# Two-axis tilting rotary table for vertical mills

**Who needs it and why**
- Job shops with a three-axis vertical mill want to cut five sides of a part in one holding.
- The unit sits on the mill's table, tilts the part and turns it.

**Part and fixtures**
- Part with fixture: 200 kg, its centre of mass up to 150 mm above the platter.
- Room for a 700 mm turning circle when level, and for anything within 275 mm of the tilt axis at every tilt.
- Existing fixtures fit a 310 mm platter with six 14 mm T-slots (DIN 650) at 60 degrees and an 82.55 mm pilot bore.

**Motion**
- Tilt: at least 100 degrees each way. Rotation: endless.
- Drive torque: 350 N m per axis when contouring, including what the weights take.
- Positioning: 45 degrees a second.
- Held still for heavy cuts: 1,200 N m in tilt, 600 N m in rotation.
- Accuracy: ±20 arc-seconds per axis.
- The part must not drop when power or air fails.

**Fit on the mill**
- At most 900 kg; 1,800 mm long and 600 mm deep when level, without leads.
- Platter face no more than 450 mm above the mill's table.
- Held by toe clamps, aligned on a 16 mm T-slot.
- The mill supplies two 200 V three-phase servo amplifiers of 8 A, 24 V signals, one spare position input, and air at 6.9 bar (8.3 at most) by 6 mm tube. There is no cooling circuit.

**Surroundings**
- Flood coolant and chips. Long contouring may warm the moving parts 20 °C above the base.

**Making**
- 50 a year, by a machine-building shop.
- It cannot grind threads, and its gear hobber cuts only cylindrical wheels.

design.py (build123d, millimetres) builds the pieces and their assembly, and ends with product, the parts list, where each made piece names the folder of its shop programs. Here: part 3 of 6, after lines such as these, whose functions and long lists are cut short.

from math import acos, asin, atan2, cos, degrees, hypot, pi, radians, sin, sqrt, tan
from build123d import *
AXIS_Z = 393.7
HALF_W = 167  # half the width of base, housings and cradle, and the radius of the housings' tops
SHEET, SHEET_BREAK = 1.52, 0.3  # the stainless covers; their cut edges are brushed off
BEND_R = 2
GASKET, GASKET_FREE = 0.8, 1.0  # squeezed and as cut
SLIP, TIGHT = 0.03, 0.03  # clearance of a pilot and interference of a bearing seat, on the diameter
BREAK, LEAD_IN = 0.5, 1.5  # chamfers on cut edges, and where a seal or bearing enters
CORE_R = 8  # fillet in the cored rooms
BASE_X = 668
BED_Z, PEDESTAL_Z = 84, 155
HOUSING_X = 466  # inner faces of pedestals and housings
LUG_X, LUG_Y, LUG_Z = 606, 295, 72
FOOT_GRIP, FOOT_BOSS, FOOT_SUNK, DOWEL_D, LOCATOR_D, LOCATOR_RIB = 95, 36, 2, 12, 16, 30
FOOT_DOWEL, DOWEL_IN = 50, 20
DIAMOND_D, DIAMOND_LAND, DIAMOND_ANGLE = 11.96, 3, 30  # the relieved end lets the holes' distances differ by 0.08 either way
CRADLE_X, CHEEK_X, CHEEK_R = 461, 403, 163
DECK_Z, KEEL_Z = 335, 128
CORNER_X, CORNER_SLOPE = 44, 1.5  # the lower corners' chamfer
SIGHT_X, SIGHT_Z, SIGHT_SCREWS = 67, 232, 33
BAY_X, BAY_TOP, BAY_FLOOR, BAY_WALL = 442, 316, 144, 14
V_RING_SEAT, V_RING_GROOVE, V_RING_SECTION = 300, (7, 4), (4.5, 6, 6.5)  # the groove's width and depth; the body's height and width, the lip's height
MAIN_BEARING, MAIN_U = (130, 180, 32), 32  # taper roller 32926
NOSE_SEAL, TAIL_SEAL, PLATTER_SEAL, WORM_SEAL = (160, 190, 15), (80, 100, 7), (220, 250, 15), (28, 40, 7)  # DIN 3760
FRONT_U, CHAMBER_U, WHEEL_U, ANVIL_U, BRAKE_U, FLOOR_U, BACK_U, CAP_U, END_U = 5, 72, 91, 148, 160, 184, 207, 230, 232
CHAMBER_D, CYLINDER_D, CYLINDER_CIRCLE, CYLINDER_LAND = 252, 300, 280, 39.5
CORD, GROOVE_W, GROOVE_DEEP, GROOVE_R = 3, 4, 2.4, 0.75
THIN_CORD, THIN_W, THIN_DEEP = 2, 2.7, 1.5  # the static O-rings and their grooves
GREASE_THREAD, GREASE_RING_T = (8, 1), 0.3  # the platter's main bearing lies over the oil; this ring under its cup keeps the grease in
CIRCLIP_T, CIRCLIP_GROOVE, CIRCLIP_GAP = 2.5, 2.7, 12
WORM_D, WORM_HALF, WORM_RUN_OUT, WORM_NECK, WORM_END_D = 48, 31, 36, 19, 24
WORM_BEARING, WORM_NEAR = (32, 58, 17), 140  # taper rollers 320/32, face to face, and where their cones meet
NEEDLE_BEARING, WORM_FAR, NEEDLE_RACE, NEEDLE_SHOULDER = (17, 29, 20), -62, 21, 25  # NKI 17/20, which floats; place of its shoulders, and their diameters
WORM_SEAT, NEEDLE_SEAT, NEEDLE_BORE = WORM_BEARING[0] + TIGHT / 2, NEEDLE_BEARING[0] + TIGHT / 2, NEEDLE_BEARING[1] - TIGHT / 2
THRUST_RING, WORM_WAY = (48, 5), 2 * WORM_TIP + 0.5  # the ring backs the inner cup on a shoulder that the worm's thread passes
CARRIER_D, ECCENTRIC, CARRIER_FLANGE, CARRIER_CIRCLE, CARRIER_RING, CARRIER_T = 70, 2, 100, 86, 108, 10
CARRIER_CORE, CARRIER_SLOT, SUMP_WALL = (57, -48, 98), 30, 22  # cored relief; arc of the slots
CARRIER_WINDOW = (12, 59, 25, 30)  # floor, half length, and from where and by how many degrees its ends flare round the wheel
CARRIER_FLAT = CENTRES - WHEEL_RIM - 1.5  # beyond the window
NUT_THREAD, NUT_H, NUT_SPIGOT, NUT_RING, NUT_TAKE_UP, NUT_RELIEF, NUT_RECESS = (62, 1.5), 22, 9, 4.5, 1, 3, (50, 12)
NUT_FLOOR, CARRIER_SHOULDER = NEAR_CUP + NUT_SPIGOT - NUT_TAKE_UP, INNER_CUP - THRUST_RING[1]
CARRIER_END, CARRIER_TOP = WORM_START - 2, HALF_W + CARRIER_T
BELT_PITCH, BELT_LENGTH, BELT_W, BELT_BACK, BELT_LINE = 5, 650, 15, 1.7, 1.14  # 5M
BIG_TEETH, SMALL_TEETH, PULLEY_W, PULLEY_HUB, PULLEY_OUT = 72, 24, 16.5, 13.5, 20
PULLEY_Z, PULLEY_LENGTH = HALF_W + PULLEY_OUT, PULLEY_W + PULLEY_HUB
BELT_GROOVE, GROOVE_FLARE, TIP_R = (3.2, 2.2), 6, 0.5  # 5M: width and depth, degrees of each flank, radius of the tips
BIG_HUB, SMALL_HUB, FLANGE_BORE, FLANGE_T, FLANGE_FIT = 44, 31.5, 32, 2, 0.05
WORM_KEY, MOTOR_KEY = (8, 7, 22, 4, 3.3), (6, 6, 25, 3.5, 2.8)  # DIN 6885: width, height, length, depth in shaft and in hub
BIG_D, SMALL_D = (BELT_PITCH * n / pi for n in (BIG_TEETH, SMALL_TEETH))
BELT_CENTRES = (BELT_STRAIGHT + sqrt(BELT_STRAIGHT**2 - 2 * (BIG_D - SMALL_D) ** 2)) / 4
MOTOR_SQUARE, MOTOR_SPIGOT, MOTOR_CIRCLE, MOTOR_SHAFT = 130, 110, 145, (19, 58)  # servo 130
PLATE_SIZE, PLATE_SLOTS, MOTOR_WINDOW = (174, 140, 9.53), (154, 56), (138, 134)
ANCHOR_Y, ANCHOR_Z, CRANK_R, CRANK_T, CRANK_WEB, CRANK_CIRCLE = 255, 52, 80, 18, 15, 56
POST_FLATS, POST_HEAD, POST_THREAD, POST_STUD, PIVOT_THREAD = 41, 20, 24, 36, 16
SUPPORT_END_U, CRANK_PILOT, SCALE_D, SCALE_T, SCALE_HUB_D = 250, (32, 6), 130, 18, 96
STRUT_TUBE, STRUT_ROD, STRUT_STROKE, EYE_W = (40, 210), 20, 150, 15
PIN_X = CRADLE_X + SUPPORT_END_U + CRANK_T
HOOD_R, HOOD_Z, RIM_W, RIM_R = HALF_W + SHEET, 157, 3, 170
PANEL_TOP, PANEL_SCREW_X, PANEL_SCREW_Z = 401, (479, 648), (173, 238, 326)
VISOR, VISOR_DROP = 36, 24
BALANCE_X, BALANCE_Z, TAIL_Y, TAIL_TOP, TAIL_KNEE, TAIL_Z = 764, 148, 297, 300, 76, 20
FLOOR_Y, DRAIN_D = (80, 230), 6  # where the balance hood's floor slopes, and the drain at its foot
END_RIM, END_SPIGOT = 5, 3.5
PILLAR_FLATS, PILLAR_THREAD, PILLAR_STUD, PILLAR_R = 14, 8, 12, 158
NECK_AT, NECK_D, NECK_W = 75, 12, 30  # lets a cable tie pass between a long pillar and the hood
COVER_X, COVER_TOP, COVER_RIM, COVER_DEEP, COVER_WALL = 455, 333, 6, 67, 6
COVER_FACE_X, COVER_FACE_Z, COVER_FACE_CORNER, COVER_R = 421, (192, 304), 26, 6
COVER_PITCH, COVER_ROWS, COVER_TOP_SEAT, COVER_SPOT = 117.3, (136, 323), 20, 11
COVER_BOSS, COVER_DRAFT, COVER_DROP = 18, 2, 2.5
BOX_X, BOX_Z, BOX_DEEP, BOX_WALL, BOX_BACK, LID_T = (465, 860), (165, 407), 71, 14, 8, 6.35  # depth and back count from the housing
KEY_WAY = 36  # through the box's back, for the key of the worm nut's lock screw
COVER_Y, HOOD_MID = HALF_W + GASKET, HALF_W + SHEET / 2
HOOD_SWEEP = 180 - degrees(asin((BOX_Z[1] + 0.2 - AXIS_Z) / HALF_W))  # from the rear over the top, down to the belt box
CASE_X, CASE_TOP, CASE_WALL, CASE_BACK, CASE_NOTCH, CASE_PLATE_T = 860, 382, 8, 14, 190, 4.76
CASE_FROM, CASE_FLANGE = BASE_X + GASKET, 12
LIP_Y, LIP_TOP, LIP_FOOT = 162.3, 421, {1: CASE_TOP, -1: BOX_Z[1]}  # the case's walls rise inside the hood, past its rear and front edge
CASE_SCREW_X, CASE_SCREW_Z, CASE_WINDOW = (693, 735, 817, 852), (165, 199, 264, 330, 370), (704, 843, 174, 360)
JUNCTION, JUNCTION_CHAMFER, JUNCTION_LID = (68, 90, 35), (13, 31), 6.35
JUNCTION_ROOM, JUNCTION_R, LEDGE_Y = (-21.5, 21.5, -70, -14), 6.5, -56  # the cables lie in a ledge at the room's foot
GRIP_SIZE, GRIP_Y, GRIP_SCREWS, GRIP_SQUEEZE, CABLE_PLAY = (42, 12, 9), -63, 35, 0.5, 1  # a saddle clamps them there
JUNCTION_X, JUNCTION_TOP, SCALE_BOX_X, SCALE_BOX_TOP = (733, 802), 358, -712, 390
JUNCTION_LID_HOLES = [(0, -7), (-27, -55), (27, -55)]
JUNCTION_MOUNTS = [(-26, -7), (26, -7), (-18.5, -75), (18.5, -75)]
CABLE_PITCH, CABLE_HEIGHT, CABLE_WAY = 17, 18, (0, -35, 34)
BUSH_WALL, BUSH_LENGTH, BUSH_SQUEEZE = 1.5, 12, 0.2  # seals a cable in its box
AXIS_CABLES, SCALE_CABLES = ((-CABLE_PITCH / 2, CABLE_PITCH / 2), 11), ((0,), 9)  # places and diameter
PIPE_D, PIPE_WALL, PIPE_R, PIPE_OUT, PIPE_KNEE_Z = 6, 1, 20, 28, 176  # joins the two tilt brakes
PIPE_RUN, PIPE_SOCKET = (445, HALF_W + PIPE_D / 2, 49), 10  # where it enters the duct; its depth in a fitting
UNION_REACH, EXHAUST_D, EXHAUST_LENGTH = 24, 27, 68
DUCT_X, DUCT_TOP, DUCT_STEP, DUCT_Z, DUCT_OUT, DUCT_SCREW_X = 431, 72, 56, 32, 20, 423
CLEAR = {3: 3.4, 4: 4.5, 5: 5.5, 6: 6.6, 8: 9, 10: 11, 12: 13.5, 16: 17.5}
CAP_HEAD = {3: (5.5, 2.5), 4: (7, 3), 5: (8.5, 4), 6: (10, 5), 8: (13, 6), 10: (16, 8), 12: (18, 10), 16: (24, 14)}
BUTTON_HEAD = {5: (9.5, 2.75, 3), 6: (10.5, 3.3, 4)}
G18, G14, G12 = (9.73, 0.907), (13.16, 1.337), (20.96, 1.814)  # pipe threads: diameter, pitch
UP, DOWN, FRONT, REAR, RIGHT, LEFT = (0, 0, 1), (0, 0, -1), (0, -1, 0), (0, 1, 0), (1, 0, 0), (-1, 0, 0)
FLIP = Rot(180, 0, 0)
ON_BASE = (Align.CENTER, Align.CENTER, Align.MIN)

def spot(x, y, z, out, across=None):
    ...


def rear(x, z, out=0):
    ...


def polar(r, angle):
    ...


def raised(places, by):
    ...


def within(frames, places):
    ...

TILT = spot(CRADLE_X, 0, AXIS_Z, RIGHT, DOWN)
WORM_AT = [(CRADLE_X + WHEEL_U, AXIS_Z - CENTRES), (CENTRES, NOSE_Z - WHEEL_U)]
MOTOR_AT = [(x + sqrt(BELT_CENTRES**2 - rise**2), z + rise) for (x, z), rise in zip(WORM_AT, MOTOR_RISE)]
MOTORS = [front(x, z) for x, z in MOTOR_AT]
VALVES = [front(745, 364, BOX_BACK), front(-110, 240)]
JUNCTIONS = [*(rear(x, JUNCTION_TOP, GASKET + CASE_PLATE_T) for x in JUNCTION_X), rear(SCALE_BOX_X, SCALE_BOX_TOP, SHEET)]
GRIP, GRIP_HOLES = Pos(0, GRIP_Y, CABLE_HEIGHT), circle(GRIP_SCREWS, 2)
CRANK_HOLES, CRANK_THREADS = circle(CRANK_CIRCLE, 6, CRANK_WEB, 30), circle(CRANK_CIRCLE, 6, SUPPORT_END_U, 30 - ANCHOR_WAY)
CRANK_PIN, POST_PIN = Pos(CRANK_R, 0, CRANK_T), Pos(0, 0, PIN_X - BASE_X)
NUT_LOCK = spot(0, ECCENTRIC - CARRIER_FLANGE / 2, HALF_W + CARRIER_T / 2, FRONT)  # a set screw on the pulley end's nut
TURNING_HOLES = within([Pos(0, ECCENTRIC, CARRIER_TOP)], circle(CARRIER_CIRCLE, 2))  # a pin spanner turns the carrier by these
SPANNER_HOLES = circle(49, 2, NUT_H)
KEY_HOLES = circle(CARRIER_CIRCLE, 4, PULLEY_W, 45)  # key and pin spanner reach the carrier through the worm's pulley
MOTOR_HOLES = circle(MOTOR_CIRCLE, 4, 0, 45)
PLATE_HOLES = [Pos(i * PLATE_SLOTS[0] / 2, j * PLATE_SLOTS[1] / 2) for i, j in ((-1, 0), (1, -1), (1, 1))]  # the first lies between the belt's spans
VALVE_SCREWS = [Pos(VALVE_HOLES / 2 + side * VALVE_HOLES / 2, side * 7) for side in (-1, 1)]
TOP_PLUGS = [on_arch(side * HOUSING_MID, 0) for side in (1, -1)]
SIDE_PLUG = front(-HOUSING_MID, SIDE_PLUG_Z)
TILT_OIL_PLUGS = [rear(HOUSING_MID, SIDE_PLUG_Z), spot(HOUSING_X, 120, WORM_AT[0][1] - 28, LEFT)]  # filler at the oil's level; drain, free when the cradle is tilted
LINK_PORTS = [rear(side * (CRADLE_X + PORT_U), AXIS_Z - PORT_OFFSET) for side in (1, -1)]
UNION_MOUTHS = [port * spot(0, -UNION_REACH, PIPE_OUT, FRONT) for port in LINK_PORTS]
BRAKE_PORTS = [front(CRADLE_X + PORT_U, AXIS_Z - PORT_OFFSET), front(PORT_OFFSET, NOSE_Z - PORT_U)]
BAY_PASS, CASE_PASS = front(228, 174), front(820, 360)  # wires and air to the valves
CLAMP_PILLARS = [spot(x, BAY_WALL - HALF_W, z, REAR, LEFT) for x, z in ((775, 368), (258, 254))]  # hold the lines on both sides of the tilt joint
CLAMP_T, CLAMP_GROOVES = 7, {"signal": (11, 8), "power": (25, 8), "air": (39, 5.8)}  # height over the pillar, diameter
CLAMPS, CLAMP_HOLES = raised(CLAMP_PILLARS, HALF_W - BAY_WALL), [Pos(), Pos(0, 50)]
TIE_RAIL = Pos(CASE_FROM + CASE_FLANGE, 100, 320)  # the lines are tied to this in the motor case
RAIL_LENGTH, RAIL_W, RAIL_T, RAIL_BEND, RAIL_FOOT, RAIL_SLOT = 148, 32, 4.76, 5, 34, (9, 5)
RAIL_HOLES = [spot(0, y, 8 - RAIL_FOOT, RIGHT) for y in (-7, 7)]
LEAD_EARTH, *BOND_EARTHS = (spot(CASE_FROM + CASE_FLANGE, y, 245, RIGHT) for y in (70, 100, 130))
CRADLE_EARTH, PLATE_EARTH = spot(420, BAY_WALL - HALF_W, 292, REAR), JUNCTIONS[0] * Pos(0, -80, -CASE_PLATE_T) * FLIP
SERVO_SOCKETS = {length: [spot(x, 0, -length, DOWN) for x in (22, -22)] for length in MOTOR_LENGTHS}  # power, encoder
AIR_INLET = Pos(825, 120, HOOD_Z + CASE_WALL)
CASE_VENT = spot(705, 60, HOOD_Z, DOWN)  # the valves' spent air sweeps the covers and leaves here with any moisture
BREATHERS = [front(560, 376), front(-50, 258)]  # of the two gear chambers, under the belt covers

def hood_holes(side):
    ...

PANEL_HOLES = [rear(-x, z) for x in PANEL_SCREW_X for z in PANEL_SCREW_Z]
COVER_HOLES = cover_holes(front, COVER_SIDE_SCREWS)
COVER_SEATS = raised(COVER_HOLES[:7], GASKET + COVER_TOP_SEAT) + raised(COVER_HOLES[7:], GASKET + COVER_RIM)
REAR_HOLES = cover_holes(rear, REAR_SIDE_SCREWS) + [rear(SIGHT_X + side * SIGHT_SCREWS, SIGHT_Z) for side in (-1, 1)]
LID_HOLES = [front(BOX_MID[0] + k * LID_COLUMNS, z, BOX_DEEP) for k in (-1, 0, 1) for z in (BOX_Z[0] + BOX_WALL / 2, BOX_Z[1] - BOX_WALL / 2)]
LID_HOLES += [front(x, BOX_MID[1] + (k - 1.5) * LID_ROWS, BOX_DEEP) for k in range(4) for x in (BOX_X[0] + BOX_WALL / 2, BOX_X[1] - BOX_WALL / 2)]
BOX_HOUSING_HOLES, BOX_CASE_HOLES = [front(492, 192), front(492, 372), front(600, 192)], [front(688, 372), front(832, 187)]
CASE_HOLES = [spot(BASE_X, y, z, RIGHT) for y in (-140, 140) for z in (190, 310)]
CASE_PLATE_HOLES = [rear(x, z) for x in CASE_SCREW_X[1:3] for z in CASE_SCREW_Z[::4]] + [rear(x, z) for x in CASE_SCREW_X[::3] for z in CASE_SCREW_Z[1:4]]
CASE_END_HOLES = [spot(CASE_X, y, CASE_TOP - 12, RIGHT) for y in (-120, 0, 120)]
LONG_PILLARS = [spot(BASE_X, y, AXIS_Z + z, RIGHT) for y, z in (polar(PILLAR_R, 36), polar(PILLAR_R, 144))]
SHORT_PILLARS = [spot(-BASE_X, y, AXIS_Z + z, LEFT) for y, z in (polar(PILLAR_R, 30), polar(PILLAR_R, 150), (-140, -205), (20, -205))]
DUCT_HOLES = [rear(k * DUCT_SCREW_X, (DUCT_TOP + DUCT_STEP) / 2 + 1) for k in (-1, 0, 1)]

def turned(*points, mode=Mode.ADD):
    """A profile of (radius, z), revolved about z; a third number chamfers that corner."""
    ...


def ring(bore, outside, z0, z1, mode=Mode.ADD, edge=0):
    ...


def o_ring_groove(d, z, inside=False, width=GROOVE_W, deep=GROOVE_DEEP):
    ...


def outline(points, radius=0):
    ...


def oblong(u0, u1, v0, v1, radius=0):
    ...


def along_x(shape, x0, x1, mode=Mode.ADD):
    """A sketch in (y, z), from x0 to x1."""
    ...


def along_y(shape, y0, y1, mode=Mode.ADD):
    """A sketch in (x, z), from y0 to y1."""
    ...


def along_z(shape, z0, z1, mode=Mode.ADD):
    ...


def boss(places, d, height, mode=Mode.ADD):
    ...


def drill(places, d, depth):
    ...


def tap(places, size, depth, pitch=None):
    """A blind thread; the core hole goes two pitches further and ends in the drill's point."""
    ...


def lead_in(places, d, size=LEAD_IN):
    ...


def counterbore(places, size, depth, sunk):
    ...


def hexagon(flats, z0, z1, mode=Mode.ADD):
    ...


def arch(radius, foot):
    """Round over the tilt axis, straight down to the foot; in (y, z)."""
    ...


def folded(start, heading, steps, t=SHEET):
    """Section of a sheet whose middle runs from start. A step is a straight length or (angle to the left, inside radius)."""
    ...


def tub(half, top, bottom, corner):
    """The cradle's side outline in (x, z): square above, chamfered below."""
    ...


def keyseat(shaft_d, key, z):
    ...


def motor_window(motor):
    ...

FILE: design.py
def carrier_sleeve():
    body, flange = (CARRIER_D - SLIP) / 2, CARRIER_FLANGE / 2
    with BuildPart() as sleeve:
        turned((0, CARRIER_END), (body, CARRIER_END, LEAD_IN), (body, HALF_W), (flange, HALF_W, BREAK), (flange, CARRIER_TOP, BREAK), (0, CARRIER_TOP))
        o_ring_groove(CARRIER_D, CARRIER_RING)
        with BuildSketch(Plane.XY.offset(HALF_W)):
            for k in range(4):
                SlotArc(Edge.make_circle(CARRIER_CIRCLE / 2, start_angle=45 + 90 * k - CARRIER_SLOT / 2, end_angle=45 + 90 * k + CARRIER_SLOT / 2), CLEAR[6])
        extrude(amount=CARRIER_T, mode=Mode.SUBTRACT)
    return Pos(0, ECCENTRIC) * sleeve.part


def carrier_window(grow=0):
    """Where the wheel reaches the worm; in (x, z)."""
    floor, half, knee, flare = CARRIER_WINDOW
    end = [(floor - grow, half + grow), (knee, half + grow), (CARRIER_D, half + grow + (CARRIER_D - knee) * tan(radians(flare)))]
    return outline([(x, -z) for x, z in end] + end[::-1], CORE_R)


def make_worm_carrier():
    """An eccentric sleeve: turned in its seat, it sets the backlash."""
    seat, nut, needle, shoulder, way = WORM_BEARING[1] / 2, NUT_THREAD[0] / 2, NEEDLE_BORE / 2, NEEDLE_SHOULDER / 2, WORM_WAY / 2
    core, core_from, core_to = CARRIER_CORE
    with BuildPart() as carrier:
        add(carrier_sleeve())
        turned((0, CARRIER_END), (needle + BREAK, CARRIER_END), (needle, CARRIER_END + LEAD_IN), (needle, WORM_FAR), (shoulder, WORM_FAR),
               (shoulder, core_from - (core / 2 - shoulder) / 2), (core / 2, core_from, 3), (core / 2, core_to), (way, core_to + core / 2 - way),
               (way, CARRIER_SHOULDER), (seat, CARRIER_SHOULDER), (seat, NUT_FLOOR - LEAD_IN), (seat + 0.6, NUT_FLOOR), (nut, NUT_FLOOR), (nut, CARRIER_TOP),
               (0, CARRIER_TOP), mode=Mode.SUBTRACT)
        ring(2 * nut - 1, 2 * nut + 0.5, NUT_FLOOR, NUT_FLOOR + NUT_RELIEF, Mode.SUBTRACT)
        along_y(carrier_window(), -CARRIER_D, CARRIER_D, Mode.SUBTRACT)
        along_y(oblong(CARRIER_FLAT, CARRIER_D, CARRIER_END, 0), -CARRIER_D, CARRIER_D, Mode.SUBTRACT)
        drill([NUT_LOCK], 5, CARRIER_FLANGE / 2 - seat)
        drill(TURNING_HOLES, 6, CARRIER_T)
    return carrier.part


def make_worm_nut():
    """Preloads the worm's thrust bearings, and holds the seals."""
    r, spigot, seat, shelf = NUT_THREAD[0] / 2, (WORM_BEARING[1] - 0.1) / 2, WORM_SEAL[1] / 2, NUT_H - WORM_SEAL[2]
    recess, deep = NUT_RECESS[0] / 2, NUT_RECESS[1]
    with BuildPart() as nut:
        turned((recess, 0), (spigot, 0, BREAK), (spigot, NUT_SPIGOT), (r, NUT_SPIGOT, 1), (r, NUT_H, 1), (seat, NUT_H, BREAK), (seat, shelf), (16, shelf), (16, deep),
               (recess, deep))
        o_ring_groove(WORM_BEARING[1], NUT_RING, width=THIN_W, deep=THIN_DEEP)
        drill(SPANNER_HOLES, 4, 5)  # for a pin spanner
    return nut.part


def make_thrust_ring():
    with BuildPart() as spacer:
        ring(THRUST_RING[0], WORM_BEARING[1] - 0.1, 0, THRUST_RING[1], edge=0.4)
    return spacer.part


def pulley_rim(teeth):
    """5M grooves: a round floor, flared flanks and rounded tips."""
    r, (width, deep) = (BELT_PITCH * teeth / pi - BELT_LINE) / 2, BELT_GROOVE
    foot = Vector(width / 2 - deep, 0) + Vector(polar(width / 2, 90 + GROOVE_FLARE))
    mouth = foot + Vector(polar(deep, GROOVE_FLARE))
    with BuildSketch() as groove:
        with BuildLine():
            ThreePointArc(foot, (-deep, 0), (foot.X, -foot.Y))
            Polyline((foot.X, -foot.Y), (mouth.X, -mouth.Y), mouth, foot)
        make_face()
    with BuildSketch() as rim:
        Circle(r)
        with PolarLocations(r, teeth):
            add(groove.sketch, mode=Mode.SUBTRACT)
        fillet(rim.vertices().sort_by_distance((0, 0))[-2 * teeth:], TIP_R)
    return rim.sketch


def set_screw_hole(hub_d):
    return spot(-hub_d / 2, 0, PULLEY_LENGTH - 5, LEFT)


def pulley_bore(hub_d, bore, key, start=0):
    """A keyed bore, and a set screw opposite the key."""
    r = bore / 2
    turned((0, start), (r + BREAK, start), (r, start + BREAK), (r, PULLEY_LENGTH - BREAK), (r + BREAK, PULLEY_LENGTH), (0, PULLEY_LENGTH), mode=Mode.SUBTRACT)
    along_z(oblong(0, r + key[4], -key[0] / 2, key[0] / 2), start, PULLEY_LENGTH, Mode.SUBTRACT)
    drill([set_screw_hole(hub_d)], 5, hub_d / 2)


def make_worm_pulley():
    with BuildPart() as pulley:
        along_z(pulley_rim(BIG_TEETH), 0, PULLEY_W)
        turned((0, PULLEY_W), (BIG_HUB / 2, PULLEY_W), (BIG_HUB / 2, PULLEY_LENGTH, BREAK), (0, PULLEY_LENGTH))
        pulley_bore(BIG_HUB, WORM_END_D, WORM_KEY)
        drill(KEY_HOLES, 14, PULLEY_W)
    return pulley.part


def make_motor_pulley():
    seat, hub = (FLANGE_BORE + FLANGE_FIT) / 2, SMALL_HUB / 2
    with BuildPart() as pulley:
        along_z(pulley_rim(SMALL_TEETH), 0, PULLEY_W)
        turned((0, -FLANGE_T), (seat, -FLANGE_T, 0.3), (seat, PULLEY_W + FLANGE_T), (hub, PULLEY_W + FLANGE_T + 1), (hub, PULLEY_LENGTH, BREAK), (0, PULLEY_LENGTH))
        pulley_bore(SMALL_HUB, MOTOR_SHAFT[0], MOTOR_KEY, -FLANGE_T)
    return pulley.part


def make_pulley_flange():
    with BuildPart() as flange:
        turned((FLANGE_BORE / 2, 0, 0.3), (19, 0), (22, 1), (22, FLANGE_T), (FLANGE_BORE / 2, FLANGE_T))
    return flange.part


def make_motor_plate():
    with BuildPart() as plate:
        with BuildSketch() as shape:
            Rectangle(*PLATE_SIZE[:2])
            chamfer(shape.vertices(), 28)
            Circle(MOTOR_SPIGOT / 2, mode=Mode.SUBTRACT)  # servo 130 input
            with Locations(*MOTOR_HOLES):
                Circle(4, mode=Mode.SUBTRACT)
            with Locations(*PLATE_HOLES):  # belt take-up
                SlotCenterToCenter(6, CLEAR[6], mode=Mode.SUBTRACT)
        extrude(amount=PLATE_SIZE[2])
    return plate.part


# ---------------------------------------------------------------- counterbalance
def make_balance_crank():
    with BuildPart() as crank:
        along_z(link_outline(42, 20, CRANK_R), 0, CRANK_WEB)
        boss([Pos(CRANK_R, 0)], 28, CRANK_T)
        boss([Pos()], CRANK_PILOT[0], CRANK_WEB, Mode.SUBTRACT)
        lead_in([FLIP], CRANK_PILOT[0], 1)
        drill(CRANK_HOLES, CLEAR[10], CRANK_WEB)
        drill([CRANK_PIN], PIVOT_THREAD, CRANK_T)
    return crank.part


def link_outline(r0, r1, length):
    """Two circles on x and their outer tangents."""
    angle = degrees(acos((r0 - r1) / length))
    (x0, y0), (x1, y1) = polar(r0, angle), polar(r1, angle)
    with BuildSketch() as shape:
        with BuildLine():
            ThreePointArc((x0, y0), (-r0, 0), (x0, -y0))
            Line((x0, -y0), (length + x1, -y1))
            ThreePointArc((length + x1, -y1), (length + r1, 0), (length + x1, y1))
            Line((length + x1, y1), (x0, y0))
        make_face()
    return shape.sketch


def make_anchor_post():
    length, stud, relief = PIN_X - BASE_X, POST_THREAD / 2, POST_THREAD / 2 - 2.2
    with BuildPart() as post:
        hexagon(POST_FLATS, 0, POST_HEAD)
        turned((0, -POST_STUD), (stud, -POST_STUD, 2), (stud, -8), (relief, -5.8), (relief, 0), (19, 0), (19, length - 8), (14, length), (0, length))
        tap([POST_PIN], PIVOT_THREAD, 25)
    return post.part


# ---------------------------------------------------------------- hoods
def sheet_holes(places, d, t=SHEET):
    drill(raised(places, t + 1), d, t + 3)


def break_edges(cover, size=SHEET_BREAK):
    """Both edges of a sheet's cut outline; a size of 0 leaves them as cut."""
    if size:
        cuts = cover.faces().filter_by(lambda f: f.area < SHEET * f.outer_wire().length / 2)
        chamfer(cuts.edges().filter_by(lambda e: abs(e.length - SHEET) > 0.001), size)

def make_drive_hood(edge=SHEET_BREAK):
    with BuildPart() as hood:
        along_x(folded((HOOD_MID, HOOD_Z), 90, [AXIS_Z - HOOD_Z, (HOOD_SWEEP, HALF_W)]), HOUSING_X + RIM_W, BASE_X)
        break_edges(hood, edge)
        sheet_holes(hood_holes(1), CLEAR[5])
        sheet_holes([TOP_PLUGS[0], TILT_OIL_PLUGS[0]], 14)
        sheet_holes(LINK_PORTS[:1], 20)
    return hood.part


def make_support_hood(edge=SHEET_BREAK):
    """Its rear edge is bent out as a visor over the air fitting."""
    visor = [(HOOD_SWEEP - 90 - VISOR_DROP, BEND_R), VISOR]
    with BuildPart() as hood:
        along_x(folded((-HOOD_MID, HOOD_Z), 90, [AXIS_Z - HOOD_Z, (-HOOD_SWEEP, HALF_W), 2, *visor]), -BASE_X, -HOUSING_X - RIM_W)
        break_edges(hood, edge)
        sheet_holes(hood_holes(-1), CLEAR[5])
        sheet_holes([TOP_PLUGS[1], SIDE_PLUG], 14)
    return hood.part


def make_support_panel():
    with BuildPart() as panel:
        along_y(oblong(-BASE_X, -HOUSING_X - 1, HOOD_Z, PANEL_TOP), HALF_W, HOOD_R)
        break_edges(panel)
        sheet_holes(PANEL_HOLES, CLEAR[5])
        sheet_holes(LINK_PORTS[1:], 26)
    return panel.part


def motor_hood_section():
    return folded((HOOD_MID, CASE_TOP), 90, [AXIS_Z - CASE_TOP, (HOOD_SWEEP, HALF_W)])


def make_motor_hood(edge=SHEET_BREAK):
    with BuildPart() as hood:
        along_x(motor_hood_section(), CASE_FROM, CASE_X)
        break_edges(hood, edge)
    return hood.part


def make_housing_gasket():
    """Motor case and motor hood both bear on it; its edge is the seam between the two hoods."""
    with BuildPart() as gasket:
        with BuildSketch() as shape:
            add([arch(HALF_W, HOOD_Z), motor_hood_section()])
            with Locations((0, AXIS_Z)):
                Circle(CYLINDER_D / 2 - 6, mode=Mode.SUBTRACT)
        along_x(shape.sketch, BASE_X, BASE_X + GASKET_FREE)
        sheet_holes(CASE_HOLES, CLEAR[8])
        sheet_holes(LONG_PILLARS, PILLAR_FLATS + 2.5)  # the pillars seat on the iron
    return gasket.part


def make_motor_hood_end():
    with BuildPart() as end:
        along_x(arch(HOOD_R, CASE_TOP - 24), CASE_X, CASE_X + SHEET)
        break_edges(end)
        sheet_holes(CASE_END_HOLES + raised(LONG_PILLARS, CASE_X - BASE_X), CLEAR[5])
    return end.part


def balance_outline(inset):
    """Arch with a tail over the gas spring; in (y, z)."""
    with BuildSketch() as shape:
        with BuildLine():
            ThreePointArc((HOOD_R, AXIS_Z), (0, AXIS_Z + HOOD_R), (-HOOD_R, AXIS_Z))
            Polyline((-HOOD_R, AXIS_Z), (-HOOD_R, BALANCE_Z), (FLOOR_Y[0], BALANCE_Z), (FLOOR_Y[1], TAIL_Z), (TAIL_Y, TAIL_Z),
                     (TAIL_Y, TAIL_KNEE), (HOOD_R, TAIL_TOP), (HOOD_R, AXIS_Z))
        make_face()
        corners = lambda *points: [shape.vertices().sort_by_distance(p)[0] for p in points]
        fillet(corners((FLOOR_Y[0], BALANCE_Z), (HOOD_R, TAIL_TOP)), BEND_R)
        fillet(corners((FLOOR_Y[1], TAIL_Z), (TAIL_Y, TAIL_KNEE)), BEND_R + SHEET)
        if inset:
            offset(amount=-inset, kind=Kind.INTERSECTION)
    return shape.sketch


def balance_wall(floor):
    """The sheet round the counterbalance: its floor, or the rest."""
    under = [(-HALF_W, 0), (TAIL_Y - SHEET, 0), (TAIL_Y - SHEET, TAIL_Z + 10), (FLOOR_Y[1], TAIL_Z + 10), (FLOOR_Y[0], BALANCE_Z + 10), (-HALF_W, BALANCE_Z + 10)]
    with BuildSketch() as wall:
        add(balance_outline(0))
        add(balance_outline(SHEET), mode=Mode.SUBTRACT)
        add(outline(under), mode=Mode.INTERSECT if floor else Mode.SUBTRACT)
    along_x(wall.sketch, -BALANCE_X, -BASE_X)


def junction_holes(boxes, t):
    drill(within(boxes, [Pos(*p) for p in JUNCTION_MOUNTS]), CLEAR[4], t)
    drill(within(boxes, [Pos(*CABLE_WAY[:2])]), CABLE_WAY[2], t)


def make_balance_hood(edge=SHEET_BREAK):
    with BuildPart() as hood:
        balance_wall(False)
        break_edges(hood, edge)
        junction_holes(JUNCTIONS[2:], SHEET)
    return hood.part


def make_balance_floor(edge=SHEET_BREAK):
    with BuildPart() as floor:
        balance_wall(True)
        if edge:  # the ends stay square for the weld
            chamfer(floor.faces().filter_by(Axis.X).edges().filter_by(lambda e: abs(e.length - SHEET) > 0.001), edge)
        sheet_holes([Pos(-(BASE_X + BALANCE_X) / 2, (FLOOR_Y[1] + TAIL_Y) / 2, TAIL_Z)], DRAIN_D)
    return floor.part


def make_balance_side():
    """Closes the tail above the base's lug."""
    lap = 10
    with BuildPart() as side:
        with BuildSketch() as shape:
            add(balance_outline(SHEET))
            add(outline([(HALF_W - lap, PEDESTAL_Z - lap / 2), (TAIL_Y, LUG_Z - lap), (TAIL_Y, TAIL_TOP + lap), (HALF_W - lap, TAIL_TOP + lap)]),
                mode=Mode.INTERSECT)
        along_x(shape.sketch, -BASE_X - SHEET, -BASE_X)
    return side.part


def make_balance_end():
    """Its spigot keeps the hood in shape, and its rim presses it against the housing."""
    with BuildPart() as end:
        along_x(balance_outline(0), -BALANCE_X - END_RIM, -BALANCE_X)
        chamfer(end.faces().sort_by(Axis.X)[0].edges(), BREAK)
        along_x(balance_outline(SHEET + 0.2), -BALANCE_X, END_SPIGOT - BALANCE_X)
        drill(raised(SHORT_PILLARS, BALANCE_X + END_RIM - BASE_X), CLEAR[5], END_RIM + END_SPIGOT)
    return end.part


def pillar(length):
    stud, root = PILLAR_THREAD / 2, PILLAR_THREAD / 2 - 0.8
    with BuildPart() as post:
        hexagon(PILLAR_FLATS, 0, length)
        turned((0, -PILLAR_STUD), (stud, -PILLAR_STUD, 0.8), (stud, -3.5), (root, -2.7), (root, 0), (0, 0))
        tap([Pos(0, 0, length)], 5, 12)
    return post.part


def make_long_pillar():
    with BuildPart() as post:
        add(pillar(CASE_X - BASE_X))
        ring(NECK_D, 2 * PILLAR_FLATS, NECK_AT - NECK_W / 2, NECK_AT + NECK_W / 2, Mode.SUBTRACT)
    return post.part


def make_short_pillar():
    return pillar(BALANCE_X - END_SPIGOT - BASE_X)


def make_clamp_pillar():
    return pillar(HALF_W - BAY_WALL - CLAMP_T)


def make_cable_clamp():  # one of two like halves
    with BuildPart() as clamp:
        along_z(oblong(-8, 8, -8, CLAMP_HOLES[1].position.Y + 8, 3), -CLAMP_T, 0)
        for y, d in CLAMP_GROOVES.values():
            drill([spot(8, y, 0, RIGHT)], d, 16)
        drill(CLAMP_HOLES, CLEAR[5], CLAMP_T)
    return clamp.part


def make_tie_rail():
    """Stands in the motor case behind the cable boxes; each line is tied down between two slots."""
    bend, start = RAIL_BEND + RAIL_T, TIE_RAIL.position.X
    with BuildPart() as rail:
        along_y(folded((RAIL_T / 2, -RAIL_FOOT), 90, [RAIL_FOOT - bend, (-90, RAIL_BEND), RAIL_LENGTH - bend], RAIL_T), -RAIL_W / 2, RAIL_W / 2)
        boss(RAIL_HOLES, CLEAR[5], RAIL_T, Mode.SUBTRACT)
        with BuildSketch():
            with Locations(*((x - start, 0) for x in JUNCTION_X)), GridLocations(CABLE_PITCH, 0, 3, 1):
                SlotOverall(*RAIL_SLOT, rotation=90)
        extrude(amount=-RAIL_T, mode=Mode.SUBTRACT)
    return rail.part


def make_duct(edge=SHEET_BREAK):
    """Guards the air line and the scale's cable along the bed."""
    bend = BEND_R + SHEET
    steps = [DUCT_TOP - DUCT_STEP - BEND_R, (90, BEND_R), DUCT_OUT - 2 * bend, (-90, BEND_R), DUCT_STEP - DUCT_Z - 2 * bend, (-90, BEND_R), DUCT_OUT - bend - 3]
    with BuildPart() as duct:
        along_x(folded((HOOD_MID, DUCT_TOP), -90, steps), -DUCT_X, DUCT_X)
        break_edges(duct, edge)
        sheet_holes(DUCT_HOLES, CLEAR[5])
    return duct.part


def pipe_corners():
    """From the drive end's elbow down, along the duct, and up to the exhaust valve."""
    (x, y, z), (run_x, run_y, run_z) = UNION_MOUTHS[0].position, PIPE_RUN
    return [(x, y, z + PIPE_SOCKET), (x, y, PIPE_KNEE_Z), (run_x, run_y, run_z), (-run_x, run_y, run_z), (-x, y, PIPE_KNEE_Z),
            (-x, y, z - EXHAUST_LENGTH + PIPE_SOCKET)]


def make_brake_pipe():
    with BuildPart() as pipe:
        with BuildLine():
            FilletPolyline(*pipe_corners(), radius=PIPE_R)
        with BuildSketch(Plane(pipe_corners()[0])):
            Circle(PIPE_D / 2)
            Circle(PIPE_D / 2 - PIPE_WALL, mode=Mode.SUBTRACT)
        sweep()
    return pipe.part


# ---------------------------------------------------------------- covers and cases
def cover_foot(inset=0):
    return tub(COVER_X - inset, COVER_TOP - inset, KEEL_Z + 1 + inset, CORNER_X - 4 - inset / 2)


def cover_face(inset=0, drop=0):
    return tub(COVER_FACE_X - inset, COVER_FACE_Z[1] - inset - drop, COVER_FACE_Z[0] + inset - drop, COVER_FACE_CORNER - inset / 2)


def cover_level(points, depth, radius=0):
    return Plane.XZ.offset(COVER_Y + depth) * outline(points, radius)


def cover_block():
    with BuildPart() as block:
        loft([cover_level(cover_foot(), COVER_RIM, COVER_R), cover_level(cover_face(), COVER_DEEP, COVER_R)], ruled=True)
        fillet(block.faces().sort_by(Axis.Y)[0].edges(), 3)
        along_y(outline(cover_foot(), COVER_R), -COVER_Y - COVER_RIM, -COVER_Y)
    return block.part


def cover_room():
    """It lies low in the shell, so that the walls thicken toward the top, where the casting is fed."""
    with BuildPart() as room:
        loft([cover_level(cover_foot(8), COVER_RIM, COVER_R), cover_level(cover_face(3.5, COVER_DROP), COVER_DEEP - COVER_WALL, COVER_R)], ruled=True)
        fillet(room.faces().sort_by(Axis.Y)[0].edges(), 5)
        along_y(outline(cover_foot(8), COVER_R), -COVER_Y - COVER_RIM, -COVER_Y)
        with Locations(*COVER_HOLES):
            Cone(COVER_BOSS / 2, COVER_BOSS / 2 + COVER_DEEP * tan(radians(COVER_DRAFT)), COVER_DEEP, align=ON_BASE, mode=Mode.SUBTRACT)
    return room.part


def make_belt_cover():
    """Bevelled shell over the rotary axis's belt, valve and home switch."""
    with BuildPart() as cover:
        add(cover_block())
        add(cover_room(), mode=Mode.SUBTRACT)
        boss(COVER_HOLES, CLEAR[5], COVER_DEEP, Mode.SUBTRACT)
        boss(COVER_SEATS, COVER_SPOT, COVER_DEEP, Mode.SUBTRACT)
    return cover.part


def make_cover_gasket():
    with BuildPart() as gasket:
        along_y(outline(cover_foot(), COVER_R), -HALF_W - GASKET_FREE, -HALF_W)
        along_y(outline(tub(COVER_X - 17, COVER_TOP - 17, KEEL_Z + 15, 37), 5), -HALF_W - GASKET_FREE, -HALF_W, Mode.SUBTRACT)
        sheet_holes(COVER_HOLES, CLEAR[5])
    return gasket.part


def rear_outline():
    return outline(tub(CRADLE_X - 0.5, DECK_Z - 2, KEEL_Z + 0.5, CORNER_X), 2)


def make_rear_plate():
    with BuildPart() as plate:
        along_y(rear_outline(), COVER_Y, COVER_Y + SHEET)
        sheet_holes([rear(SIGHT_X, SIGHT_Z, GASKET)], 34)
        break_edges(plate)
        sheet_holes(raised(REAR_HOLES, GASKET), CLEAR[5])
    return plate.part


def make_rear_gasket():
    with BuildPart() as gasket:
        along_y(rear_outline(), HALF_W, HALF_W + GASKET_FREE)
        for x0, x1 in ((-410, -110), (210, 410)):
            along_y(oblong(x0, x1, BAY_FLOOR + 10, BAY_TOP - 5, 20), HALF_W, HALF_W + GASKET_FREE, Mode.SUBTRACT)
        sheet_holes(REAR_HOLES, CLEAR[5])
        sheet_holes([rear(SIGHT_X, SIGHT_Z)], 40)
    return gasket.part


def box_outline(inset=0):
    return oblong(BOX_X[0] + inset, BOX_X[1] - inset, BOX_Z[0] + inset, BOX_Z[1] - inset, 8 if inset else 2)


def box_back_holes():
    (worm_x, worm_z), (motor_x, motor_z) = WORM_AT[0], MOTOR_AT[0]
    with BuildSketch(Plane.XZ.offset(HALF_W)) as windows:
        with Locations((worm_x - ECCENTRIC, worm_z)):
            Circle(CARRIER_FLANGE / 2 + 3)
            Rectangle(BELT_CENTRES, KEY_WAY, align=(Align.MIN, Align.CENTER))
        with Locations((motor_x, motor_z)):
            RectangleRounded(PLATE_SIZE[0] + 8, PLATE_SIZE[1] + 6, 10)
    extrude(windows.sketch, BOX_BACK, mode=Mode.SUBTRACT)
    boss([BRAKE_PORTS[0], BREATHERS[0], CASE_PASS], 24, BOX_BACK, Mode.SUBTRACT)
    boss(BOX_HOUSING_HOLES + BOX_CASE_HOLES, CLEAR[6], BOX_BACK, Mode.SUBTRACT)


def make_belt_box():
    """Case of the tilt axis's belt and valve."""
    with BuildPart() as box:
        along_y(box_outline(), -HALF_W - BOX_DEEP, -COVER_Y)
        along_y(box_outline(BOX_WALL), -HALF_W - BOX_DEEP, -HALF_W - BOX_BACK, Mode.SUBTRACT)
        box_back_holes()
        drill(within(VALVES[:1], VALVE_SCREWS), 3, BOX_BACK)
        tap(LID_HOLES, 5, 12)
    return box.part


def make_box_back_gasket():
    with BuildPart() as gasket:
        along_y(box_outline(), -HALF_W - GASKET_FREE, -HALF_W)
        box_back_holes()
    return gasket.part


def make_box_gasket():
    y = HALF_W + BOX_DEEP
    with BuildPart() as gasket:
        along_y(box_outline(), -y - GASKET_FREE, -y)
        along_y(box_outline(BOX_WALL), -y - GASKET_FREE, -y, Mode.SUBTRACT)
        sheet_holes(LID_HOLES, CLEAR[5])
    return gasket.part


def make_box_lid():
    y = HALF_W + BOX_DEEP + GASKET
    with BuildPart() as lid:
        along_y(box_outline(), -y - LID_T, -y)
        chamfer(lid.faces().sort_by(Axis.Y)[0].edges(), 1)
        sheet_holes(raised(LID_HOLES, GASKET), CLEAR[5], LID_T)
    return lid.part


def case_core(beyond=0):
    """The motor case's inside, with the windows for motor and wiring and the notch for the seal cap."""
    with BuildPart() as core:
        along_z(oblong(CASE_FROM + CASE_FLANGE, CASE_X - CASE_WALL, BAY_WALL - HALF_W, HALF_W - CASE_BACK, 6), HOOD_Z + CASE_WALL, LIP_TOP + beyond)
        fillet(core.faces().sort_by(Axis.Z)[0].edges(), 5)
        along_z(oblong(CASE_FROM - beyond, CASE_FROM + 2 * CASE_FLANGE, BAY_WALL - HALF_W, HALF_W - CASE_BACK), CASE_TOP, LIP_TOP + beyond)
        boss([TILT * Pos(0, 0, BACK_U - beyond)], CASE_NOTCH, 20 + beyond)
        along_y(oblong(*CASE_WINDOW, 8), HALF_W - CASE_BACK - 5, HALF_W + beyond)
        extrude(motor_window(MOTORS[0] * Pos(0, 0, beyond)), -BAY_WALL - 5 - beyond)
    return core.part


def make_motor_case():
    """Carries the tilt motor beyond the base's end; open above into the hood."""
    with BuildPart() as case:
        along_z(oblong(CASE_FROM, CASE_X, -HALF_W, HALF_W), HOOD_Z, LIP_TOP)
        add(case_core(), mode=Mode.SUBTRACT)
        for side, foot in LIP_FOOT.items():
            along_x(oblong(side * LIP_Y, side * HALF_W, foot, LIP_TOP), CASE_FROM, CASE_X, Mode.SUBTRACT)
        chamfer(case.edges().filter_by(lambda e: e.center().X > CASE_FROM + 1 and e.center().Z < HOOD_Z + 1)
                + case.edges().group_by(Axis.X)[-1].filter_by(lambda e: abs(e.center().Y) > HALF_W - 1), BREAK)  # the free edges of floor and end
        drill([CASE_PASS], 24, BAY_WALL)
        boss(raised(CASE_HOLES, GASKET), CLEAR[8], CASE_FLANGE, Mode.SUBTRACT)
        drill(CLAMP_PILLARS[:1], PILLAR_THREAD, BAY_WALL)
        drill([AIR_INLET], G14[0], CASE_WALL)
        drill([CASE_VENT], G18[0], CASE_WALL)
        drill([LEAD_EARTH, *BOND_EARTHS, *within([TIE_RAIL], RAIL_HOLES)], 5, CASE_FLANGE)
        tap(within(MOTORS[:1], PLATE_HOLES), 6, BAY_WALL + 2)
        tap(BOX_CASE_HOLES, 6, BAY_WALL)
        tap(CASE_PLATE_HOLES, 5, 9.5)
        drill(CASE_END_HOLES, 5, CASE_WALL)
    return case.part


def make_case_plate():
    with BuildPart() as plate:
        along_y(oblong(BASE_X + 1, CASE_X, HOOD_Z, CASE_TOP, 2), COVER_Y, COVER_Y + CASE_PLATE_T)
        sheet_holes(raised(CASE_PLATE_HOLES, GASKET), CLEAR[5], CASE_PLATE_T)
        drill(within(JUNCTIONS[:2], [Pos(*p) for p in JUNCTION_MOUNTS]), 4, CASE_PLATE_T)
        drill(within(JUNCTIONS[:2], [Pos(*CABLE_WAY[:2])]), CABLE_WAY[2], CASE_PLATE_T)
        drill([PLATE_EARTH], 5, CASE_PLATE_T)
    return plate.part


def make_case_gasket():
    with BuildPart() as gasket:
        along_y(oblong(BASE_X + 1, CASE_X, HOOD_Z, CASE_TOP, 2), HALF_W, HALF_W + GASKET_FREE)
        along_y(oblong(*CASE_WINDOW, 8), HALF_W, HALF_W + GASKET_FREE, Mode.SUBTRACT)
        sheet_holes(CASE_PLATE_HOLES, CLEAR[5])
    return gasket.part


def junction_outline():
    (w, h, _), (cx, cy) = JUNCTION, JUNCTION_CHAMFER
    return outline([(w / 2, 0), (-w / 2, 0), (-w / 2, cy - h), (cx - w / 2, -h), (w / 2 - cx, -h), (w / 2, cy - h)], 2)


def cable_entries(cables):
    return [spot(x, -JUNCTION[1], CABLE_HEIGHT, FRONT) for x in cables[0]]


def junction_box(cables):
    """The cables come in from below, through bushes and under a saddle; their cores turn into the machine."""
    deep, (left, right, foot, top) = JUNCTION[2], JUNCTION_ROOM
    with BuildPart() as box:
        along_z(junction_outline(), 0, deep)
        along_z(oblong(*JUNCTION_ROOM, JUNCTION_R), CABLE_HEIGHT, deep, Mode.SUBTRACT)
        along_z(oblong(left, right, LEDGE_Y, top, JUNCTION_R), 0, deep, Mode.SUBTRACT)
        drill(cable_entries(cables), cables[1] - GRIP_SQUEEZE, JUNCTION[1] + LEDGE_Y + 1)
        drill(cable_entries(cables), cables[1] + CABLE_PLAY, JUNCTION[1] + foot)
        drill(cable_entries(cables), cables[1] + 2 * BUSH_WALL, BUSH_LENGTH)
        boss([Pos(*p) for p in JUNCTION_MOUNTS], CLEAR[4], deep, Mode.SUBTRACT)
        tap([Pos(*p, deep) for p in JUNCTION_LID_HOLES], 4, 10)
        tap(within([GRIP], GRIP_HOLES), 3, 9)
    return box.part


def saddle(cables):
    """Strain relief: screwed down on the ledge, it squeezes the jackets and earths the screens that are folded back over them."""
    (length, width, height), (places, d) = GRIP_SIZE, cables
    with BuildPart() as bar:
        with BuildSketch():
            SlotOverall(length, width)
        extrude(amount=height)
        drill([spot(x, width / 2, 0, REAR) for x in places], d - GRIP_SQUEEZE, width)
        boss(GRIP_HOLES, CLEAR[3], height, Mode.SUBTRACT)
    return bar.part


def make_cable_saddle():
    return saddle(AXIS_CABLES)


def make_scale_saddle():
    return saddle(SCALE_CABLES)


def make_cable_box():
    return junction_box(AXIS_CABLES)


def make_scale_box():
    return junction_box(SCALE_CABLES)


def make_cable_box_gasket():  # under the box and under its lid
    with BuildPart() as gasket:
        along_z(junction_outline(), 0, GASKET_FREE)
        along_z(oblong(*JUNCTION_ROOM, JUNCTION_R), 0, GASKET_FREE, Mode.SUBTRACT)
        sheet_holes([Pos(*p) for p in JUNCTION_LID_HOLES + JUNCTION_MOUNTS], CLEAR[4])
    return gasket.part


def make_cable_box_lid():
    with BuildPart() as lid:
        along_z(junction_outline(), 0, JUNCTION_LID)
        chamfer(lid.faces().sort_by(Axis.Z)[-1].edges(), 1)
        counterbore([Pos(*p, JUNCTION_LID) for p in JUNCTION_LID_HOLES + JUNCTION_MOUNTS], 4, JUNCTION_LID, 4)
    return lid.part


# ---------------------------------------------------------------- bought pieces
def make_cap_screw(size, length):
    head, key = CAP_HEAD[size]
    with BuildPart() as screw:
        turned((0, -length), (size / 2 - 0.5, -length), (size / 2, 0.5 - length), (size / 2, 0), (head / 2, 0), (head / 2, 0.9 * size),
               (head / 2 - 0.1 * size, size), (0, size))
        hexagon(key, 0.45 * size, size, Mode.SUBTRACT)
    return screw.part


def make_button_screw(length, size=5):
    (head, height, key), r = BUTTON_HEAD[size], size / 2
    with BuildPart() as screw:
        with BuildSketch(Plane.XZ):
            with BuildLine():
                Polyline((r - 0.6, height), (0, height), (0, -length), (r - 0.6, -length), (r, 0.6 - length), (r, 0), (head / 2, 0), (head / 2, 0.4))
                RadiusArc((head / 2, 0.4), (r - 0.6, height), -size)
            make_face()
        revolve(axis=Axis.Z)
        hexagon(key, 0.4 * height, height, Mode.SUBTRACT)
    return screw.part


def make_grub(d, length, key):
    """Set screw or socket plug, hanging from z = 0."""
    with BuildPart() as grub:
        turned((0, -length), (d / 2 - 0.6, -length), (d / 2, 0.6 - length), (d / 2, 0), (0, 0))
        hexagon(key, -0.4 * length, 0, Mode.SUBTRACT)
    return grub.part


def make_shoulder_screw():
    with BuildPart() as screw:
        turned((0, -18), (8, -18), (8, 0), (9.98, 0), (9.98, 16), (15, 16), (15, 29), (14, 30), (0, 30))
        hexagon(10, 22, 30, Mode.SUBTRACT)
    return screw.part


def make_nut(size, flats, height):
    with BuildPart() as nut:
        hexagon(flats, 0, height)
        boss([Pos()], size, height, Mode.SUBTRACT)
    return nut.part


def make_ring(bore, outside, height):
    with BuildPart() as part:
        ring(bore, outside, 0, height)
    return part.part


def make_dowel(d, length):
    with BuildPart() as dowel:
        Cylinder(d / 2, length, align=ON_BASE)
        chamfer(dowel.edges().filter_by(GeomType.CIRCLE), d / 10)
    return dowel.part


def make_pull_dowel():
    with BuildPart() as dowel:
        add(make_dowel(DOWEL_D, FOOT_DOWEL))
        tap([Pos(0, 0, FOOT_DOWEL)], 6, 12)
    return dowel.part


def make_diamond_pin(dowel, z0, z1):
    """Between these heights four flats leave two lands, which bear along x only."""
    slope = tan(radians(DIAMOND_ANGLE))
    tip = (sqrt(DIAMOND_D**2 - DIAMOND_LAND**2) + DIAMOND_LAND / slope) / 2
    with BuildPart() as pin:
        add(dowel)
        ring(DIAMOND_D, 2 * DOWEL_D, z0, z1, Mode.SUBTRACT)
        with BuildSketch() as flats:
            Circle(DOWEL_D)
            Polygon((tip, 0), (0, tip * slope), (-tip, 0), (0, -tip * slope), align=None, mode=Mode.SUBTRACT)
        along_z(flats.sketch, z0, z1, Mode.SUBTRACT)
    return pin.part


def make_key(width, height, length):
    with BuildPart() as key:
        with BuildSketch(Plane.YZ):
            SlotOverall(length, width, rotation=90)
        extrude(amount=height)
    return key.part


def make_bearing_cone(bore, outside, width):
    """Inner ring and rollers; the large end is at z = 0."""
    r, wall = bore / 2, (outside - bore) / 2
    with BuildPart() as cone:
        turned((r, 0, 1), (r + 0.4 * wall, 0), (r + 0.4 * wall, 3), (r + 0.8 * wall - 0.05, 4), (r + 0.55 * wall - 0.05, width - 1), (r + 0.25 * wall, width - 1),
               (r + 0.25 * wall, width), (r, width, BREAK))
    return cone.part


def make_bearing_cup(bore, outside, width):
    r, wall = bore / 2, (outside - bore) / 2
    with BuildPart() as cup:
        turned((r + 0.8 * wall, 4), (r + wall, 4), (r + wall, width, 1), (r + 0.55 * wall, width), (r + 0.55 * wall, width - 1))
    return cup.part


def make_inner_ring(bore, outside, width):
    """Of a cylindrical roller bearing; it has no ribs, so it may slide in the rollers."""
    with BuildPart() as inner:
        ring(bore, bore + 0.26 * (outside - bore), 0, width, edge=1)
    return inner.part


def make_roller_ring(bore, outside, width):
    """Outer ring, with the rollers between its ribs."""
    r, wall, rib = bore / 2, (outside - bore) / 2, width / 5
    race, edge = r + 0.26 * wall + 0.02, r + 0.62 * wall
    with BuildPart() as outer:
        turned((edge, 0), (r + wall, 0, 1), (r + wall, width, 1), (edge, width), (edge, width - rib), (race, width - rib, BREAK), (race, rib, BREAK), (edge, rib))
    return outer.part


def make_needle_ring():
    """Outer ring, with the needles between its ribs."""
    (_, outside, width), race = NEEDLE_BEARING, NEEDLE_RACE / 2 + 0.02
    with BuildPart() as outer:
        turned((race + 0.5, 0), (outside / 2, 0, BREAK), (outside / 2, width, BREAK), (race + 0.5, width), (race + 0.5, width - 2), (race, width - 3), (race, 3),
               (race + 0.5, 2))
    return outer.part


def make_circlip(groove_d, width, side):
    """An open ring of flat wire, which stands outward (1) or inward (-1) from its groove; the floating bearing puts no thrust on it."""
    with BuildPart() as circlip:
        ring(*sorted((groove_d, groove_d + 2 * side * width)), 0, CIRCLIP_T)
        along_z(oblong(0, groove_d, -CIRCLIP_GAP / 2, CIRCLIP_GAP / 2), 0, CIRCLIP_T, Mode.SUBTRACT)
    return circlip.part


def make_lip_seal(shaft, outside, width):
    """The lip looks toward +z."""
    r, rim = shaft / 2, outside / 2
    with BuildPart() as seal:
        turned((r + 1, 0), (rim, 0, BREAK), (rim, width, BREAK), (rim - 1.5, width), (rim - 1.5, 2), (r + 2.5, 2), (r + 2, 0.8 * width), (r - 0.1, 0.7 * width))
    return seal.part


def make_v_ring():
    """Stretched by a tenth on its seat, with its back at z = 0; the lip is bent back by the face that it wipes."""
    (height, width, lip), r, fitted = V_RING_SECTION, V_RING_SEAT / 2 - 0.1, V_RING_GROOVE[1] + FRONT_U + 0.2
    with BuildPart() as seal:
        turned((r, 0, BREAK), (r + height, 0), (r + height, width - 2), (r + 1.2, width - 1), (r + lip, fitted - 1), (r + lip - 0.5, fitted), (r, width))
    return seal.part


def make_grease_ring():
    """Clamped under the cup; its inner lip runs on the cone's small face."""
    lip, rim, t = MAIN_BEARING[0] / 2 + 3.5, MAIN_BEARING[1] / 2 - 0.1, GREASE_RING_T
    with BuildPart() as shield:
        turned((lip, 0.05), (lip + t, 0.05), (lip + t, 2 - t), (rim - 9, 2 - t), (rim - 7, 0), (rim, 0), (rim, t), (rim - 6.9, t), (rim - 8.9, 2), (lip, 2))
    return shield.part


def make_grease_nipple():
    with BuildPart() as nipple:
        r = GREASE_THREAD[0] / 2
        turned((0, -5.5), (r, -5.5, BREAK), (r, 0), (2.3, 3), (2.3, 6), (3.25, 7), (3.25, 8), (2, 10), (0, 10))
        hexagon(9, 0, 3)
        boss([Pos(0, 0, -5.5)], 2.5, 14, Mode.SUBTRACT)
    return nipple.part


def make_o_ring(mean_d, cord=CORD):
    with BuildPart() as o_ring:
        Torus(mean_d / 2, cord / 2)
    return o_ring.part


def make_locknut(bore, face, outside, height, slot, deep):
    with BuildPart() as nut:
        turned((bore / 2, 0), (face / 2, 0), (outside / 2, height / 4), (outside / 2, height), (bore / 2, height))
        with PolarLocations(outside / 2, 4):
            Box(2 * deep, slot, height, align=ON_BASE, mode=Mode.SUBTRACT)
    return nut.part

def make_servo_case(length):
    with BuildPart() as motor:
        with BuildSketch():
            RectangleRounded(MOTOR_SQUARE, MOTOR_SQUARE, 12)
        extrude(amount=-12)
        with BuildSketch(Plane.XY.offset(-12)) as stator:
            Rectangle(MOTOR_SQUARE, MOTOR_SQUARE)
            chamfer(stator.vertices(), 39)
        extrude(amount=49 - length)
        boss([Pos(0, 0, -length)], 100, 40)
        boss(SERVO_SOCKETS[length][:1], 17, 10)
        boss(SERVO_SOCKETS[length][1:], 12, 10)
        boss([Pos()], MOTOR_SPIGOT - SLIP, 6)
        drill(MOTOR_HOLES, 9, 12)
        drill([Pos(0, 0, 6)], MOTOR_SHAFT[0] + 0.1, 66)
    return motor.part


def make_servo_shaft():
    with BuildPart() as shaft:
        boss([Pos(0, 0, -59.9)], MOTOR_SHAFT[0] - 0.02, 59.9 + MOTOR_SHAFT[1])
        keyseat(MOTOR_SHAFT[0], MOTOR_KEY, PULLEY_OUT + PULLEY_LENGTH / 2)
    return shaft.part


def make_belt():
    big, small, (width, deep) = (BIG_D - BELT_LINE) / 2, (SMALL_D - BELT_LINE) / 2, BELT_GROOVE
    lean, span = degrees(asin((big - small) / BELT_CENTRES)), sqrt(BELT_CENTRES**2 - (big - small) ** 2)
    with BuildSketch() as loop:
        add(link_outline(big + BELT_BACK, small + BELT_BACK, BELT_CENTRES))
        add(link_outline(big, small, BELT_CENTRES), mode=Mode.SUBTRACT)
        for side in (1, -1):
            with Locations(*(Rot(0, 0, -side * lean) * Pos(s, side * (big + 1.2 - deep / 2 - 0.5)) for s in range(20, int(span) - 10, BELT_PITCH))):
                SlotOverall(width + 0.2, width - 0.2, rotation=90)
    with BuildPart() as belt:
        along_z(loop.sketch, 0, BELT_W)
    return belt.part


def strut_eye(z):
    with Locations(spot(0, 0, z, RIGHT)):
        Cylinder(18, EYE_W)
        Cylinder(10, EYE_W, mode=Mode.SUBTRACT)
